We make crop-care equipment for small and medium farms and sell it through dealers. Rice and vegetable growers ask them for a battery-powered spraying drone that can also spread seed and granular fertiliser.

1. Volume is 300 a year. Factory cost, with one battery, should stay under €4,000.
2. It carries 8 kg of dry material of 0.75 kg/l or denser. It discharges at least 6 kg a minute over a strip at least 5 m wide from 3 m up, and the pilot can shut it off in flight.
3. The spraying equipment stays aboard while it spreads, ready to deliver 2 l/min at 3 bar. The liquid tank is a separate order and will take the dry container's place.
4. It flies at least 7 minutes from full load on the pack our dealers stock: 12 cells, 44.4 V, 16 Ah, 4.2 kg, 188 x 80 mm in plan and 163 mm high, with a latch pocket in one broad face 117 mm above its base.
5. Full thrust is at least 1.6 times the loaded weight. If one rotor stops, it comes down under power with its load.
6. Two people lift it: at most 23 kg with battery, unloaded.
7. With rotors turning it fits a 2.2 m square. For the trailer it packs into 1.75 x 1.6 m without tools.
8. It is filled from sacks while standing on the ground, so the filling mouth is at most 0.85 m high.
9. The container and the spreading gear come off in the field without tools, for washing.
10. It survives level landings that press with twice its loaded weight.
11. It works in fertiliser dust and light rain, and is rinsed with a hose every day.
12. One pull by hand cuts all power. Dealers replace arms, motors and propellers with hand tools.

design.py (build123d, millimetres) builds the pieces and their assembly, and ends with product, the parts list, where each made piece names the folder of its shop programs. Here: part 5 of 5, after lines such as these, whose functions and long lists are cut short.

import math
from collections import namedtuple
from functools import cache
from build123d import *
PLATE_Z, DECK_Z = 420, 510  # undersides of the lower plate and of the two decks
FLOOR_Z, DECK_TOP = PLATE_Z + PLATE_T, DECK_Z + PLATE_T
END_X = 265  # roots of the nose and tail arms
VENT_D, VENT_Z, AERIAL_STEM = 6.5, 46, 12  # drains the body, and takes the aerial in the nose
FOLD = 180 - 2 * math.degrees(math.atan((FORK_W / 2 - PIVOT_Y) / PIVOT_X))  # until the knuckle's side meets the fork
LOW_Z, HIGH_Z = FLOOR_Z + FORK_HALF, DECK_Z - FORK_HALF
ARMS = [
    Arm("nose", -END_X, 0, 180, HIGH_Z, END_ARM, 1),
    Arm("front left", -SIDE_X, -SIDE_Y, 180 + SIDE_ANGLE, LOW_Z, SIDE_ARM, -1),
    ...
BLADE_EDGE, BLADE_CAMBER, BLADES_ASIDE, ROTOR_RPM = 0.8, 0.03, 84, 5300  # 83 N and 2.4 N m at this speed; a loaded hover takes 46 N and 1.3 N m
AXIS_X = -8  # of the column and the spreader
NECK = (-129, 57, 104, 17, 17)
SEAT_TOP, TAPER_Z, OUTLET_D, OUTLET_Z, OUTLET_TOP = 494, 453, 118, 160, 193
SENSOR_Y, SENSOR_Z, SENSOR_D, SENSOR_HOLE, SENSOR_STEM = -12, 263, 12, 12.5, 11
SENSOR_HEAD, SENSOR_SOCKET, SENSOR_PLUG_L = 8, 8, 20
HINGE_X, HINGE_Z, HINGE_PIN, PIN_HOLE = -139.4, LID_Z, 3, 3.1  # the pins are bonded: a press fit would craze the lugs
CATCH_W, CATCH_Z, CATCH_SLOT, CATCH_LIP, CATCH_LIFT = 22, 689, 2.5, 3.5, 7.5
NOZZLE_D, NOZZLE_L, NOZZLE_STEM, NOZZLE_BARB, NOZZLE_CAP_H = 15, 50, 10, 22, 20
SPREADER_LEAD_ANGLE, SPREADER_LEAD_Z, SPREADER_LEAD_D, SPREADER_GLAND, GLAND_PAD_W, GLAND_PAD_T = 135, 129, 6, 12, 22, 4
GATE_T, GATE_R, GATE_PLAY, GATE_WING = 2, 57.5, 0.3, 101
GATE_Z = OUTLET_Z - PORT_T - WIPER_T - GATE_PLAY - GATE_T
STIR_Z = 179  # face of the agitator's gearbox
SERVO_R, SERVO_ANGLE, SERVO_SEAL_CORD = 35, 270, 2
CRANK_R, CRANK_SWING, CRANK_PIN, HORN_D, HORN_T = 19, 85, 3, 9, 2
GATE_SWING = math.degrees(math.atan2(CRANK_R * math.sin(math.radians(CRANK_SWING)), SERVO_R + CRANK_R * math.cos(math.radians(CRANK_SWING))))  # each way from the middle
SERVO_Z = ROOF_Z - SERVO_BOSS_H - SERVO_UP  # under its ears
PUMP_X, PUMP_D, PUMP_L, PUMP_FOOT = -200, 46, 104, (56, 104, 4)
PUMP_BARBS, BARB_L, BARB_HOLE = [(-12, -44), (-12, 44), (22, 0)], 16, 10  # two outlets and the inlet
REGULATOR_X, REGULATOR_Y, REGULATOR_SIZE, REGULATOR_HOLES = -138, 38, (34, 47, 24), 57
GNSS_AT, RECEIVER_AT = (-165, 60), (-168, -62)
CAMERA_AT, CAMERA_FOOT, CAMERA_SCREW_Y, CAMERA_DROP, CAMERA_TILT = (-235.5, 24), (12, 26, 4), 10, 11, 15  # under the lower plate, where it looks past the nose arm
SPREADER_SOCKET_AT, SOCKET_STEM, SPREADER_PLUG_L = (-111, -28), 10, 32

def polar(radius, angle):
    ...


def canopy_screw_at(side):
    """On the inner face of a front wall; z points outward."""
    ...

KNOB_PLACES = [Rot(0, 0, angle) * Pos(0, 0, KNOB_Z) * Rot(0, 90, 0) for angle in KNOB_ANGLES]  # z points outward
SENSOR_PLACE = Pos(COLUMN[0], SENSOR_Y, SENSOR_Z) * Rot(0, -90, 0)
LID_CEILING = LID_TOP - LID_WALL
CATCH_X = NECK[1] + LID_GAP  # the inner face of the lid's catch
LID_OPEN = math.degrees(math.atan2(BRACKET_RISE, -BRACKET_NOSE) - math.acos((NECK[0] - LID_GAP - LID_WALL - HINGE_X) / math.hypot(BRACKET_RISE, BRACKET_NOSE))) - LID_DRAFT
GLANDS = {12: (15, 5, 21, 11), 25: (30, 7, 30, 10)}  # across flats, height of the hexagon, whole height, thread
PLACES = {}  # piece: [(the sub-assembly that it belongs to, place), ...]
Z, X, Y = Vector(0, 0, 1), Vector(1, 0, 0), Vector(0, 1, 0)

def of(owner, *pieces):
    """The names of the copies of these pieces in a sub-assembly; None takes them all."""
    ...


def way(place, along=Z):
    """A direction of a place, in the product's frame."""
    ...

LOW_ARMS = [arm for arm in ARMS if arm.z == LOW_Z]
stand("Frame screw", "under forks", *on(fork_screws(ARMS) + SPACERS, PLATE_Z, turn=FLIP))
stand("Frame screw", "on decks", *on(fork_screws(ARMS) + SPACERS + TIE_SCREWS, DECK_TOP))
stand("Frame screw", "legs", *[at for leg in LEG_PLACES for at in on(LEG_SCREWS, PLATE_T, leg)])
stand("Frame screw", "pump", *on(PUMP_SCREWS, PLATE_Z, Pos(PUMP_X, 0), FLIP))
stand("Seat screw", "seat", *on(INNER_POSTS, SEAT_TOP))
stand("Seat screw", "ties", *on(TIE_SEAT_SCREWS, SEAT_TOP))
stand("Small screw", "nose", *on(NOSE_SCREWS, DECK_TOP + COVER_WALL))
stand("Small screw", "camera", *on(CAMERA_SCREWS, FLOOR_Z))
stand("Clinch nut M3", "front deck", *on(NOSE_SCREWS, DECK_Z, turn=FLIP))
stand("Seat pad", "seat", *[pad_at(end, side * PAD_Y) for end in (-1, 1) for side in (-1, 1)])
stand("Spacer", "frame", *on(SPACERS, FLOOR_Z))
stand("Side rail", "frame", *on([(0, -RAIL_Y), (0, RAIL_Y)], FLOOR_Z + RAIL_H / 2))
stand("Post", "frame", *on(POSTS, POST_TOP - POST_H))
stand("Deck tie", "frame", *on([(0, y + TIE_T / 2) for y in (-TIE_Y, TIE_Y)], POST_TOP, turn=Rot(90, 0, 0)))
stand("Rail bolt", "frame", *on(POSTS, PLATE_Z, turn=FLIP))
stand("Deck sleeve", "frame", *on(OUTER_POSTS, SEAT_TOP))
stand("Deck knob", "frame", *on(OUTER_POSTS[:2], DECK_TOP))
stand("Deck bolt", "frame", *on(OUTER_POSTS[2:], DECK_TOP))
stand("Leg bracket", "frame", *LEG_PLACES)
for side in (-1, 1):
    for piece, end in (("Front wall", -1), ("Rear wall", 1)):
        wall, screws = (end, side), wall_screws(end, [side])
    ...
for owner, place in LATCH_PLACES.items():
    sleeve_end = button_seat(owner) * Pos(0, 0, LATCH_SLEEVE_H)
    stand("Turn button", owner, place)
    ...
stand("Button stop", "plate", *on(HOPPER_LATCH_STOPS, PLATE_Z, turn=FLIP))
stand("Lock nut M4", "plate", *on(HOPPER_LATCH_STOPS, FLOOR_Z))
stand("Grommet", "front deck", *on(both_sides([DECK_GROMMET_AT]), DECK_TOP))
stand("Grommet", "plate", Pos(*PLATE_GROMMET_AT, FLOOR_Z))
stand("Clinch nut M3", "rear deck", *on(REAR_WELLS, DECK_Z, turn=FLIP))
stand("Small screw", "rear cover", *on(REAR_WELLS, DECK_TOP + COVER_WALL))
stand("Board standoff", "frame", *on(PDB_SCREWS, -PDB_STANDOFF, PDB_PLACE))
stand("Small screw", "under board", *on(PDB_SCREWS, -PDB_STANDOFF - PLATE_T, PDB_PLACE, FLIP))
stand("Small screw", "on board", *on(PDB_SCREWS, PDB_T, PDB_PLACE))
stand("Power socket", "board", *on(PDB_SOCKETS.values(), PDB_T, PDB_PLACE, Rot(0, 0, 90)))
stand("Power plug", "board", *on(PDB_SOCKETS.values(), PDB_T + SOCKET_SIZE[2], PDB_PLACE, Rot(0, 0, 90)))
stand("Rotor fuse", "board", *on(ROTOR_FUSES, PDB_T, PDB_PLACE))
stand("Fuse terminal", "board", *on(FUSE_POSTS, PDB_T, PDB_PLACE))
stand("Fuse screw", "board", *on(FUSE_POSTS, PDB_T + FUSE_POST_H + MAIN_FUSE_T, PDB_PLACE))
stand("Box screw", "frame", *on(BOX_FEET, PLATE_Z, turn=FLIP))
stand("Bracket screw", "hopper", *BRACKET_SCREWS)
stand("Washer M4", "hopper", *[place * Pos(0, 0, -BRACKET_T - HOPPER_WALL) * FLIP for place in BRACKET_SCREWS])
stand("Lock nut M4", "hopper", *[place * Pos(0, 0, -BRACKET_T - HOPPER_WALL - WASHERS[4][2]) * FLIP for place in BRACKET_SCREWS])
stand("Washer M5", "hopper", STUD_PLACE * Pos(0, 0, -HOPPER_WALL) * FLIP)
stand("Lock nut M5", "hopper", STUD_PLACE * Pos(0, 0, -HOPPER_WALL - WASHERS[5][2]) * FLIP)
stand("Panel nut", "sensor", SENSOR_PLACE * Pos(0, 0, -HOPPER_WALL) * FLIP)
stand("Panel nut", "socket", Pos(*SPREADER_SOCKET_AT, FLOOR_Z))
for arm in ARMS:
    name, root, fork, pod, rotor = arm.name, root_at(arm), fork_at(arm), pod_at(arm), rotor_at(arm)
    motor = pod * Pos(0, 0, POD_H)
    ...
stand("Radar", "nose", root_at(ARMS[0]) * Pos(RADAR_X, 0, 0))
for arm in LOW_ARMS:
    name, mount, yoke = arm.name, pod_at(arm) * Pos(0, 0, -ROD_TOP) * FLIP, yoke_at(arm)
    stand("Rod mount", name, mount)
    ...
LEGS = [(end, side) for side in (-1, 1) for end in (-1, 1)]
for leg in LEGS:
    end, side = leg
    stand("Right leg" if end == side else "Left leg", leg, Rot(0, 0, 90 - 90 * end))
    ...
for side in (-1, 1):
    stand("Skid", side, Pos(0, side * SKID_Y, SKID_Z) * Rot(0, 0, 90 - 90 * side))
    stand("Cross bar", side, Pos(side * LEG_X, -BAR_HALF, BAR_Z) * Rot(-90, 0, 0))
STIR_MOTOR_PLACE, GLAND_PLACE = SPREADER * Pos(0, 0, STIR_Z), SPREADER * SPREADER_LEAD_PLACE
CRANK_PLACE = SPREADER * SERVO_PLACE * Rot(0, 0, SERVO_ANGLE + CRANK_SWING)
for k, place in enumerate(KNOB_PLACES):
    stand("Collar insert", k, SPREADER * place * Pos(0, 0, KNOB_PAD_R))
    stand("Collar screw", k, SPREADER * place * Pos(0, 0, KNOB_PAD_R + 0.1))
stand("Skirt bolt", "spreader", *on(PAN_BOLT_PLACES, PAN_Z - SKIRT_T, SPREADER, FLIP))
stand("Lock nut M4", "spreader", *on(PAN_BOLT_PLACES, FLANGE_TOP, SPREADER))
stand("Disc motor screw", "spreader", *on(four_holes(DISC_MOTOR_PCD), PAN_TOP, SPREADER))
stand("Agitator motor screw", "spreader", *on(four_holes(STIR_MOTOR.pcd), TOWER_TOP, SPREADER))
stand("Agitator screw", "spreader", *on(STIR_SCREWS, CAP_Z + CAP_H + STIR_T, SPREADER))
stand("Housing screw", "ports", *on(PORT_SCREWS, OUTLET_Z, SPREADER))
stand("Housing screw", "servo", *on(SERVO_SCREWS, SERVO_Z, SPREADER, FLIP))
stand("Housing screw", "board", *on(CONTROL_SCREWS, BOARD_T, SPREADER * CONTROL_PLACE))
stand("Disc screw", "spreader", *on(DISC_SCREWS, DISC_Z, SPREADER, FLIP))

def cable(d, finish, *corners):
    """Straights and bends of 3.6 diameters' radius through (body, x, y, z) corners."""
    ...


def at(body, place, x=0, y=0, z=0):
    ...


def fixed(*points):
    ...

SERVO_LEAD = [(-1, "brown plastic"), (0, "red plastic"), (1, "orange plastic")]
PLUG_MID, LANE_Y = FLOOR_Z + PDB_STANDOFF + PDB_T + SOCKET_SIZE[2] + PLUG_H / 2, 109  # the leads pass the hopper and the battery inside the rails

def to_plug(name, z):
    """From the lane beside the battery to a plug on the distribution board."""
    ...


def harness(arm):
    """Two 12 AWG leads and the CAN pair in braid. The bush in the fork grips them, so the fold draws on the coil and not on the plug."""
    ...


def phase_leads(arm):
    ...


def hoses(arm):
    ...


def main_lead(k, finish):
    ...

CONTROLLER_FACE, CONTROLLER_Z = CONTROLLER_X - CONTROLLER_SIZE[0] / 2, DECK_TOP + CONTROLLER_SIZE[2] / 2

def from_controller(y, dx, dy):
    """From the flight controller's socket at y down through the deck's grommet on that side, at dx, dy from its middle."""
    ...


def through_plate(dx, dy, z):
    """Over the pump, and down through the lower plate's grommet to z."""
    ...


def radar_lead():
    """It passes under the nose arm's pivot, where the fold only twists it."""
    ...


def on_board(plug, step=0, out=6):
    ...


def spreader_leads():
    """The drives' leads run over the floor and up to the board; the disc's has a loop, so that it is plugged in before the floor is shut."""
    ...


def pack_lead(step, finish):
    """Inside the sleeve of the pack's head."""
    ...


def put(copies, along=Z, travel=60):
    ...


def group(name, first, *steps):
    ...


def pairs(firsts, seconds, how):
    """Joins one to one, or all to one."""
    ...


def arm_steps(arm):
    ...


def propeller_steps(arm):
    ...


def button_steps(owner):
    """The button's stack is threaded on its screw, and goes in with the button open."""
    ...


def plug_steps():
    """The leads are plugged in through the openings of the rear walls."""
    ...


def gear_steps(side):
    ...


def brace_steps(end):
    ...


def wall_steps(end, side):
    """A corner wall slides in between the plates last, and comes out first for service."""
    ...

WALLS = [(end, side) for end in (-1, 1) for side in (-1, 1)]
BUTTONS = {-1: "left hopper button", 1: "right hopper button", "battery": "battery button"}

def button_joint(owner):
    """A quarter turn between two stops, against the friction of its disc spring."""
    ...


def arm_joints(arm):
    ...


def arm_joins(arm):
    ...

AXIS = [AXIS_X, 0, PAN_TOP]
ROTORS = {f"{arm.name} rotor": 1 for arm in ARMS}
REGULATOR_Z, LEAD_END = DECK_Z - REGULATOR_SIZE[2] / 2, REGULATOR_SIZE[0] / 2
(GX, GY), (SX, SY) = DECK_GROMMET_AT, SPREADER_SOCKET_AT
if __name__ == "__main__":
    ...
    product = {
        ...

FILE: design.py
        "joins": [
            *[join for arm in ARMS for join in arm_joins(arm)],
            *pairs(of(None, "Clinch nut M5"), ["Lower plate-1"], "press"), *pairs(of("rear deck", "Clinch nut M3"), ["Rear deck-1"], "press"), *pairs(of(None, "Wall standoff"), of(None, "Front wall"), "press"),
            *pairs(of("front deck", "Clinch nut M3"), ["Front deck-1"], "press"),
            *[join for wall in WALLS for flap in ("foot", "top") for join in pairs(of((wall, flap), "Clinch nut M3"), of(wall, "Front wall", "Rear wall"), "press")],
            *pairs(of(None, "Collar insert"), ["Spreader housing-1"], "press"),  # knurled, and melted in
            *[[of(leg, "Foot")[0], of(leg[1], "Skid")[0], "press"] for leg in LEGS], ["V-ring-1", "Agitator motor shaft-1", "press"],
            *pairs(of(None, "Lid pin"), ["Lid-1"], "glue"), ["Gate wiper-1", "Port plate-1", "glue"],
            ["Name plate-1", "Side rail-1", "glue"], ["Lid gasket-1", "Lid-1", "glue"], ["Floor gasket-1", "Spreader floor-1", "glue"], *pairs(of(None, "Seat pad"), ["Hopper seat-1"], "glue"),  # adhesive tape
            *pairs(["Flight controller-1", "Radio receiver-1", "Satellite receiver-1"], ["Front deck-1"], "glue"),  # damping foam tape
            *pairs(of(None, "Power socket", "Rotor fuse", "Fuse terminal"), ["Distribution board-1"], "solder"),
            *pairs(of(None, "Power plug"), of(None, "Power socket"), "press"), ["Main plug-1", "Battery head-1", "press"], ["Sensor plug-1", "Level sensor-1", "press"],  # held by their sprung contacts, and pulled by hand
            ["Battery head-1", "Battery-1", "glue"],  # one pack as sold; the sleeve of its leads bends
        ],
        "joints": [
            *[joint for arm in ARMS for joint in arm_joints(arm)],
            *[button_joint(owner) for owner in BUTTONS],
            {"name": "lid", "type": "hinge", "on": "frame", "moves": "lid", "at": [HINGE_X, 0, HINGE_Z], "axis": [0, -1, 0], "range": [0, LID_OPEN], "after": {"lid catch": CATCH_LIFT},
             "holds_by": ["Lid-1", "Catch stud-1"]},  # a hand presses the lid onto its foam until the catch drops over the stud
            {"name": "gate servo", "type": "hinge", "on": "frame", "moves": "crank", "at": list(CRANK_PLACE.position), "axis": [0, 0, -1], "range": [0, 2 * CRANK_SWING]},
            {"name": "gate", "type": "hinge", "on": "frame", "moves": "gate", "at": AXIS, "axis": [0, 0, -1]},  # the servo's pin limits it to twice GATE_SWING
            {"name": "disc", "type": "hinge", "on": "frame", "moves": "disc", "at": AXIS, "axis": [0, 0, 1]},
            {"name": "agitator", "type": "hinge", "on": "frame", "moves": "agitator", "at": [AXIS_X, 0, STIR_Z], "axis": [0, 0, 1]},
        ],
        "limbs": [{"name": "lid catch", "of": "Lid-1", "box": [[NECK[1], -CATCH_W / 2 - 1, CATCH_Z - 1], [CATCH_X + 6, CATCH_W / 2 + 1, LID_CEILING - 2]], "at": [CATCH_X + 1, 0, LID_CEILING - 2], "axis": [0, -1, 0], "range": [0, CATCH_LIFT]}],
        "loops": [{"between": ["gate", "crank"], "type": "slot", "at": list((CRANK_PLACE * Pos(CRANK_R, 0, GATE_Z + GATE_T / 2 - SERVO_Z)).position), "axis": [0, 0, 1], "along": [*polar(1, SERVO_ANGLE + GATE_SWING), 0]}],
        "stops": [
            *[{"joint": f"{arm.name} fold", "at": end, "between": of(arm.name, "Knuckle", "Fork")} for arm in ARMS for end in (0, FOLD)],
            *[{"joint": name, "at": end, "between": [*of(owner, "Turn button"), stop]} for (owner, name), stop in zip(BUTTONS.items(), [*of(None, "Button stop"), "Rear cover-1"]) for end in (0, 90)],
            {"joint": "lid", "at": LID_OPEN, "between": ["Lid-1", "Hinge bracket-1"]},
        ],
        "drives": [
            *[{"joint": f"{arm.name} rotor", "by": of(arm.name, "Stator", "Magnet ring"), "rated": 1.5, "peak": 2.4, "speed": 6 * ROTOR_RPM} for arm in ARMS],
            {"joint": "gate servo", "by": ["Servo case-1", "Servo output-1"], "rated": 0.6, "peak": 2, "speed": 375},
            {"joint": "disc", "by": ["Disc motor-1", "Disc motor shaft-1"], "rated": 0.2, "peak": 0.6, "speed": 6 * 900},
            {"joint": "agitator", "by": ["Agitator motor-1", "Agitator motor shaft-1"], "rated": 1.5, "peak": 3, "speed": 6 * 50},
        ],
        "tools": [{"on": "Hopper-1", "at": [AXIS_X, 0, SEAT_TOP], "payload_kg": 8}],
        "balances": True,  # it flies
        "carries": [{"on": ["Hopper-1"], "newtons": 80}],
        # Supply rails
        #   44.4 V, 85 A hovering with a full hopper and 210 A for seconds: battery, anti-spark plug, two 8 AWG leads, 150 A strip fuse, varnished distribution board. Pulling the plug cuts every drive.
        #   Each rotor: 12 AWG pair and CAN pair in one braid, 35 A peak, from its 50 A fuse and XT60 to the 60 A controller in its pod; three phase leads with bullet plugs to the stator. The controller feeds the lamp.
        #   Avionics: an outlet of the board with a 2 A fuse of its own, and the CAN pair that carries the six throttles and brings back each controller's current; feeds only the flight controller's 5 V module.
        #   Payload: an outlet with a 5 A fuse; feeds both regulators, of which one works at a time. Their leads are spliced at the right one's terminals
        #   12 V 6 A: right regulator to the pump, which takes its speed signal from the flight controller.
        #   24 V 6 A: left regulator to the spreader's socket, where the flight controller's two pulse signals and the jam signal join it.
        #   Spreader board, each branch on its own fuse: disc (5 A; 1.3 A running, 4 A by its driver's limit), agitator (2 A; 0.6 A running, 1.3 A by the bridge's limit), and 5 V 3 A for logic and servo (2 A).
        #     A stalled disc or a blown drive fuse leaves the servo alive, and the board shuts the gate.
        #   5 V 3 A from the flight controller: satellite receiver, radio receiver (motor stop and failsafe), radar, camera, level sensor.
        # Spray: the pump feeds both rods; its suction hose is parked, since the hopper stands in the tank's place. The hoses' clamps are left out
        "cables": [
            *[harness(arm) for arm in ARMS],
            *[lead for arm in ARMS for lead in phase_leads(arm)],
            main_lead(0, "#3a1414 plastic"), main_lead(1, "black plastic"),
            cable(5, "red plastic", *fixed((REGULATOR_X + LEAD_END, REGULATOR_Y - 8, REGULATOR_Z), (-98, REGULATOR_Y - 8, REGULATOR_Z - 14), (-98, 80, 462), (-50, LANE_Y, 456), (60, LANE_Y, 452)), *to_plug("payload", 452)),
            cable(3, "red plastic", *fixed((REGULATOR_X, REGULATOR_Y - REGULATOR_SIZE[1] / 2, REGULATOR_Z - 4), (REGULATOR_X, REGULATOR_SIZE[1] / 2 - REGULATOR_Y, REGULATOR_Z - 4))),
            cable(3.5, "red plastic", *fixed((REGULATOR_X - LEAD_END, REGULATOR_Y, REGULATOR_Z - 4), (PUMP_X + 8, REGULATOR_Y + 6, REGULATOR_Z - 4), (PUMP_X + 8, REGULATOR_Y + 6, FLOOR_Z + PUMP_FOOT[2] + PUMP_D))),
            cable(3.5, "grey plastic", *from_controller(5, -2, 2), *fixed((-165, 86, 478), (-100, LANE_Y, 464), (60, LANE_Y, 464)), *to_plug("avionics", 464)),
            cable(2, "grey plastic", *from_controller(19, -3, -3), *fixed((PUMP_X - 4, PUMP_L / 2 - 8, 481), (PUMP_X - 4, PUMP_L / 2 - 8, FLOOR_Z + PUMP_FOOT[2] + PUMP_D))),
            cable(2, "black plastic", *fixed((GNSS_AT[0] - 21, GNSS_AT[1], DECK_TOP + 21), (GNSS_AT[0] - 34, GNSS_AT[1] - 8, DECK_TOP + 21), (CONTROLLER_FACE - 14, 13, CONTROLLER_Z + 8), (CONTROLLER_FACE, 13, CONTROLLER_Z))),
            *[cable(1.2, finish, *fixed(*[(x, y, z + 1.3 * k) for x, y, z in ((RECEIVER_AT[0] - 21, RECEIVER_AT[1] + 5, DECK_TOP + 6), (RECEIVER_AT[0] - 32, RECEIVER_AT[1] + 5, DECK_TOP + 12),
                                                                              (CONTROLLER_FACE - 14, -13, CONTROLLER_Z + 4), (CONTROLLER_FACE, -13, CONTROLLER_Z))])) for k, finish in SERVO_LEAD],
            cable(2, "black plastic", *from_controller(9, 3, -2), *through_plate(-2.5, 2.5, 406), *fixed((-140, CAMERA_AT[1], 410), (CAMERA_AT[0] + 6, CAMERA_AT[1], PLATE_Z - CAMERA_DROP + 1))),
            cable(2, "#b08d57 plastic", *fixed((RECEIVER_AT[0] - 21, RECEIVER_AT[1] - 5, DECK_TOP + 6), (GX + 4, RECEIVER_AT[1] - 5, DECK_TOP + 14), (GX - 2, -GY - 2, DECK_TOP + 16), (GX - 2, -GY - 2, 490),
                                               (-238, -18, 470), (-238, 0, HIGH_Z - VENT_Z), (AERIAL_STEM - END_X, 0, HIGH_Z - VENT_Z))),
            radar_lead(),
            cable(3.5, "red plastic", *fixed((REGULATOR_X + LEAD_END, SY, REGULATOR_Z), (SX + 8, SY, REGULATOR_Z), (SX + 2, SY, 456), (SX + 2, SY, PLATE_Z + SOCKET_STEM))),
            cable(3, "grey plastic", *from_controller(-9, 2, 2.5), *fixed((-160, SY, 478), (SX - 2, SY, 460), (SX - 2, SY, PLATE_Z + SOCKET_STEM))),
            cable(2, "black plastic", *from_controller(7, 3, 2), *through_plate(2.5, 0, 380), *fixed((-125, SENSOR_Y, SENSOR_Z - 6)), at("frame", SENSOR_PLACE, 0, 0, SENSOR_HEAD + SENSOR_PLUG_L)),
            cable(SPREADER_LEAD_D, "black plastic", *fixed((SX, SY, PLATE_Z - SPREADER_PLUG_L), (SX, SY, 360), (-162, 40, 240), (-205, 100, 112), (-140, 132, 120)), at("frame", GLAND_PLACE, 0, 0, 45),
                  at("frame", GLAND_PLACE, 0, 0, -GLANDS[SPREADER_GLAND][3] - 4), on_board("supply", 0, 5)),
            *spreader_leads(),
            pack_lead(-3.1, "red plastic"), pack_lead(3.1, "black plastic"),
            *[hose for arm in LOW_ARMS for hose in hoses(arm)],
            cable(8, "white plastic", *fixed((PUMP_X + PUMP_BARBS[2][0], 0, FLOOR_Z - BARB_L), (PUMP_X + PUMP_BARBS[2][0], 0, 340), (-212, 70, 280), (-214, 100, 232), (-250, 112, 206))),  # suction hose, parked
        ],
        "order": [
            {"put": ["Lower plate-1"]}, put(of(None, "Clinch nut M5") + of("plate", "Grommet"), Z, 15), put(of(None, "Leg bracket", "Button stop"), -Z, 20), put(of("legs", "Frame screw") + of("plate", "Lock nut M4"), Z, 20),
            put(of(None, "Fork", "Spacer"), Z, 20), put(of("under forks", "Frame screw"), -Z, 20), put(["Aerial-1"], -X, 20), put(["Aerial nut-1"], X, 12),
            put(["Camera-1"], -Z, 20), put(of("camera", "Small screw") + of(None, "Board standoff"), Z, 20), put(of("under board", "Small screw"), -Z, 20),
            group("board", ["Distribution board-1"], put(of(None, "Power socket", "Rotor fuse", "Fuse terminal"), Z, 20), put(["Main fuse-1"], Z, 20), put(of(None, "Fuse screw"), Z, 20)), put(["@board"], Z, 100), put(of("on board", "Small screw"), Z, 100),
            put(["Pump-1"], Z, 110), put(of("pump", "Frame screw"), -Z, 20), put(["Spreader socket-1"], -Z, 20), put(of("socket", "Panel nut"), Z, 20),
            put(of(None, "Side rail"), Z, 100), put(of(None, "Post"), Z, 100), put(of(None, "Rail bolt"), -Z, 60), put(["Name plate-1"], -Y, 40),
            group("seat", ["Hopper seat-1"], put(of(None, "Deck tie"), -Z, 40), put(of("ties", "Seat screw"), Z, 20), *[put([pad], way(place), 10) for pad, (_, place) in zip(of(None, "Seat pad"), PLACES["Seat pad"])]),
            put(["@seat"], Z, 120), put(of("seat", "Seat screw") + of(None, "Deck sleeve"), Z, 60), put(["Battery box-1"], Z, 120), put(of(None, "Box screw"), -Z, 20),
            group("front deck", ["Front deck-1"], put(of(None, "Regulator") + of("front deck", "Clinch nut M3"), -Z, 20), put(of("front deck", "Small screw", "Grommet"), Z, 20)), put(["@front deck"], Z, 60),
            group("rear deck", ["Rear deck-1"], put(of("rear deck", "Clinch nut M3"), -Z, 20), put(["Latch post-1", "Main gland-1"], Z, 20), put(["Latch post screw-1", "Main gland nut-1"], -Z, 20)), put(["@rear deck"], Z, 60),
            put(of("on decks", "Frame screw") + of(None, "Deck bolt", "Deck knob"), Z, 60), put(["Nose-1"], Z, 40), put(of("nose", "Small screw"), Z, 40),
            put(["Flight controller-1", "Radio receiver-1", "Satellite receiver-1"], Z, 40),
            *gear_steps(-1), *gear_steps(1), *brace_steps(-1), *brace_steps(1),
            *[step for arm in ARMS for step in arm_steps(arm)], *plug_steps(),
            *[step for wall in WALLS for step in wall_steps(*wall)], put(of("under walls", "Small screw"), -Z, 20), put(of("on walls", "Small screw"), Z, 40),
            put(["Canopy-1"], Z, 130), *[put(of(side, "Canopy screw"), way(canopy_screw_at(side)), 20) for side in (-1, 1)],
            put(["Rear cover-1"], Z, 60), put(of("rear cover", "Small screw"), Z, 60),
            group("lid", ["Lid-1"], put(["Lid gasket-1"], -Z, 30)),
            group("hopper", ["Hopper-1"], put(["Hinge bracket-1"], -X, 20), put(of(None, "Bracket screw"), -X, 20), put(of("hopper", "Washer M4"), X, 12), put(of("hopper", "Lock nut M4"), X, 12),
                  put(["Catch stud-1"], X, 20), put(of("hopper", "Washer M5"), -X, 12), put(of("hopper", "Lock nut M5"), -X, 12), put(["Level sensor-1"], -X, 20), put(of("sensor", "Panel nut"), X, 12),
                  put(["@lid"], Z, 50), *[put(of(side, "Lid pin"), Y * side, 20) for side in (-1, 1)]),
            put(["@hopper"], Z, 470), put(["Sensor plug-1"], -X, 12), *button_steps(-1), *button_steps(1),
            group("servo", ["Servo case-1", "Servo output-1"], put(["Servo seal-1"], Z, 10)),
            group("ports", ["Port plate-1"], put(["Gate wiper-1"], -Z, 10)),
            group("floor", ["Spreader floor-1"], put(["Disc motor-1", "Disc motor shaft-1"], -Z, 30), put(of(None, "Disc motor screw") + ["Floor gasket-1"], Z, 20)),
            group("spreader", ["Spreader housing-1"], *[put(of(k, "Collar insert"), way(place), 10) for k, place in enumerate(KNOB_PLACES)],
                  put(["Spreader gland-1"], way(GLAND_PLACE), 15), put(["Spreader gland nut-1"], -way(GLAND_PLACE), 10),
                  put(["Agitator motor-1", "Agitator motor shaft-1"], -Z, 110), put(of(None, "Agitator motor screw"), Z, 20),
                  put(["@servo"], -Z, 60), put(["Spreader board-1"], -Z, 45), put(of("servo", "Housing screw") + of("board", "Housing screw"), -Z, 40), put(["Servo horn-1"], Z, 30), put(["Horn screw-1"], Z, 30),
                  put(["Gate-1"], Z, 50), put(["@ports"], Z, 50), put(of("ports", "Housing screw"), Z, 30),
                  put(["V-ring-1"], Z, 20), put(["Agitator cap-1"], Z, 30), put(["Cap set screw-1"], X, 15), put(["Agitator-1"], Z, 45), put(of(None, "Agitator screw"), Z, 15),
                  put(["@floor"], -Z, 30), put(["Skirt-1"], -Z, 40), put(of(None, "Skirt bolt"), -Z, 25), put(of("spreader", "Lock nut M4"), Z, 15), put(["Disc-1"], -Z, 30), put(of(None, "Disc screw"), -Z, 20)),
            put(["@spreader"], -Z, 50), *[put(of(k, "Collar screw"), way(place), 12) for k, place in enumerate(KNOB_PLACES)], {"put": ["Spreader plug-1"], "path": [[0, 0, -50], [-300, 0, 0]]},
            put(["Battery-1", "Battery head-1"], Z, 320), *button_steps("battery"), put(["Main plug-1"], Y, 20),
            *[step for arm in ARMS for step in propeller_steps(arm)],
        ],
        "show": [
            {"move": {"lid catch": CATCH_LIFT}, "seconds": 0.2}, {"move": {"lid": 100}, "seconds": 0.8}, {"move": {"lid": 0}, "seconds": 0.7}, {"move": {"lid catch": 0}, "seconds": 0.2},
            {"light": True, "seconds": 0.2}, {"move": dict.fromkeys(ROTORS, 720), "seconds": 1},
            {"move": {**dict.fromkeys(ROTORS, 2160), "disc": 720, "agitator": 180, "gate servo": 2 * CRANK_SWING}, "seconds": 1.2, "steady": True},
            {"move": {**dict.fromkeys(ROTORS, 3960), "disc": 1800, "agitator": 450}, "seconds": 1.5, "steady": True},
            {"move": {**dict.fromkeys(ROTORS, 5040), "disc": 2520, "agitator": 720, "gate servo": 0}, "seconds": 0.9, "steady": True},
        ],
        "spec": {
            "grams": 18000,
            "volts": 44.4,
            "flows": [{"of": "water", "bar": 3, "in": list((nozzle * Pos(0, 0, NOZZLE_BARB - 1)).position), "out": list((nozzle * Pos(0, 0, -NOZZLE_L - NOZZLE_CAP_H - 3)).position), "bore": 1}
                      for _, nozzle in PLACES["Nozzle body"]],
        },
    }
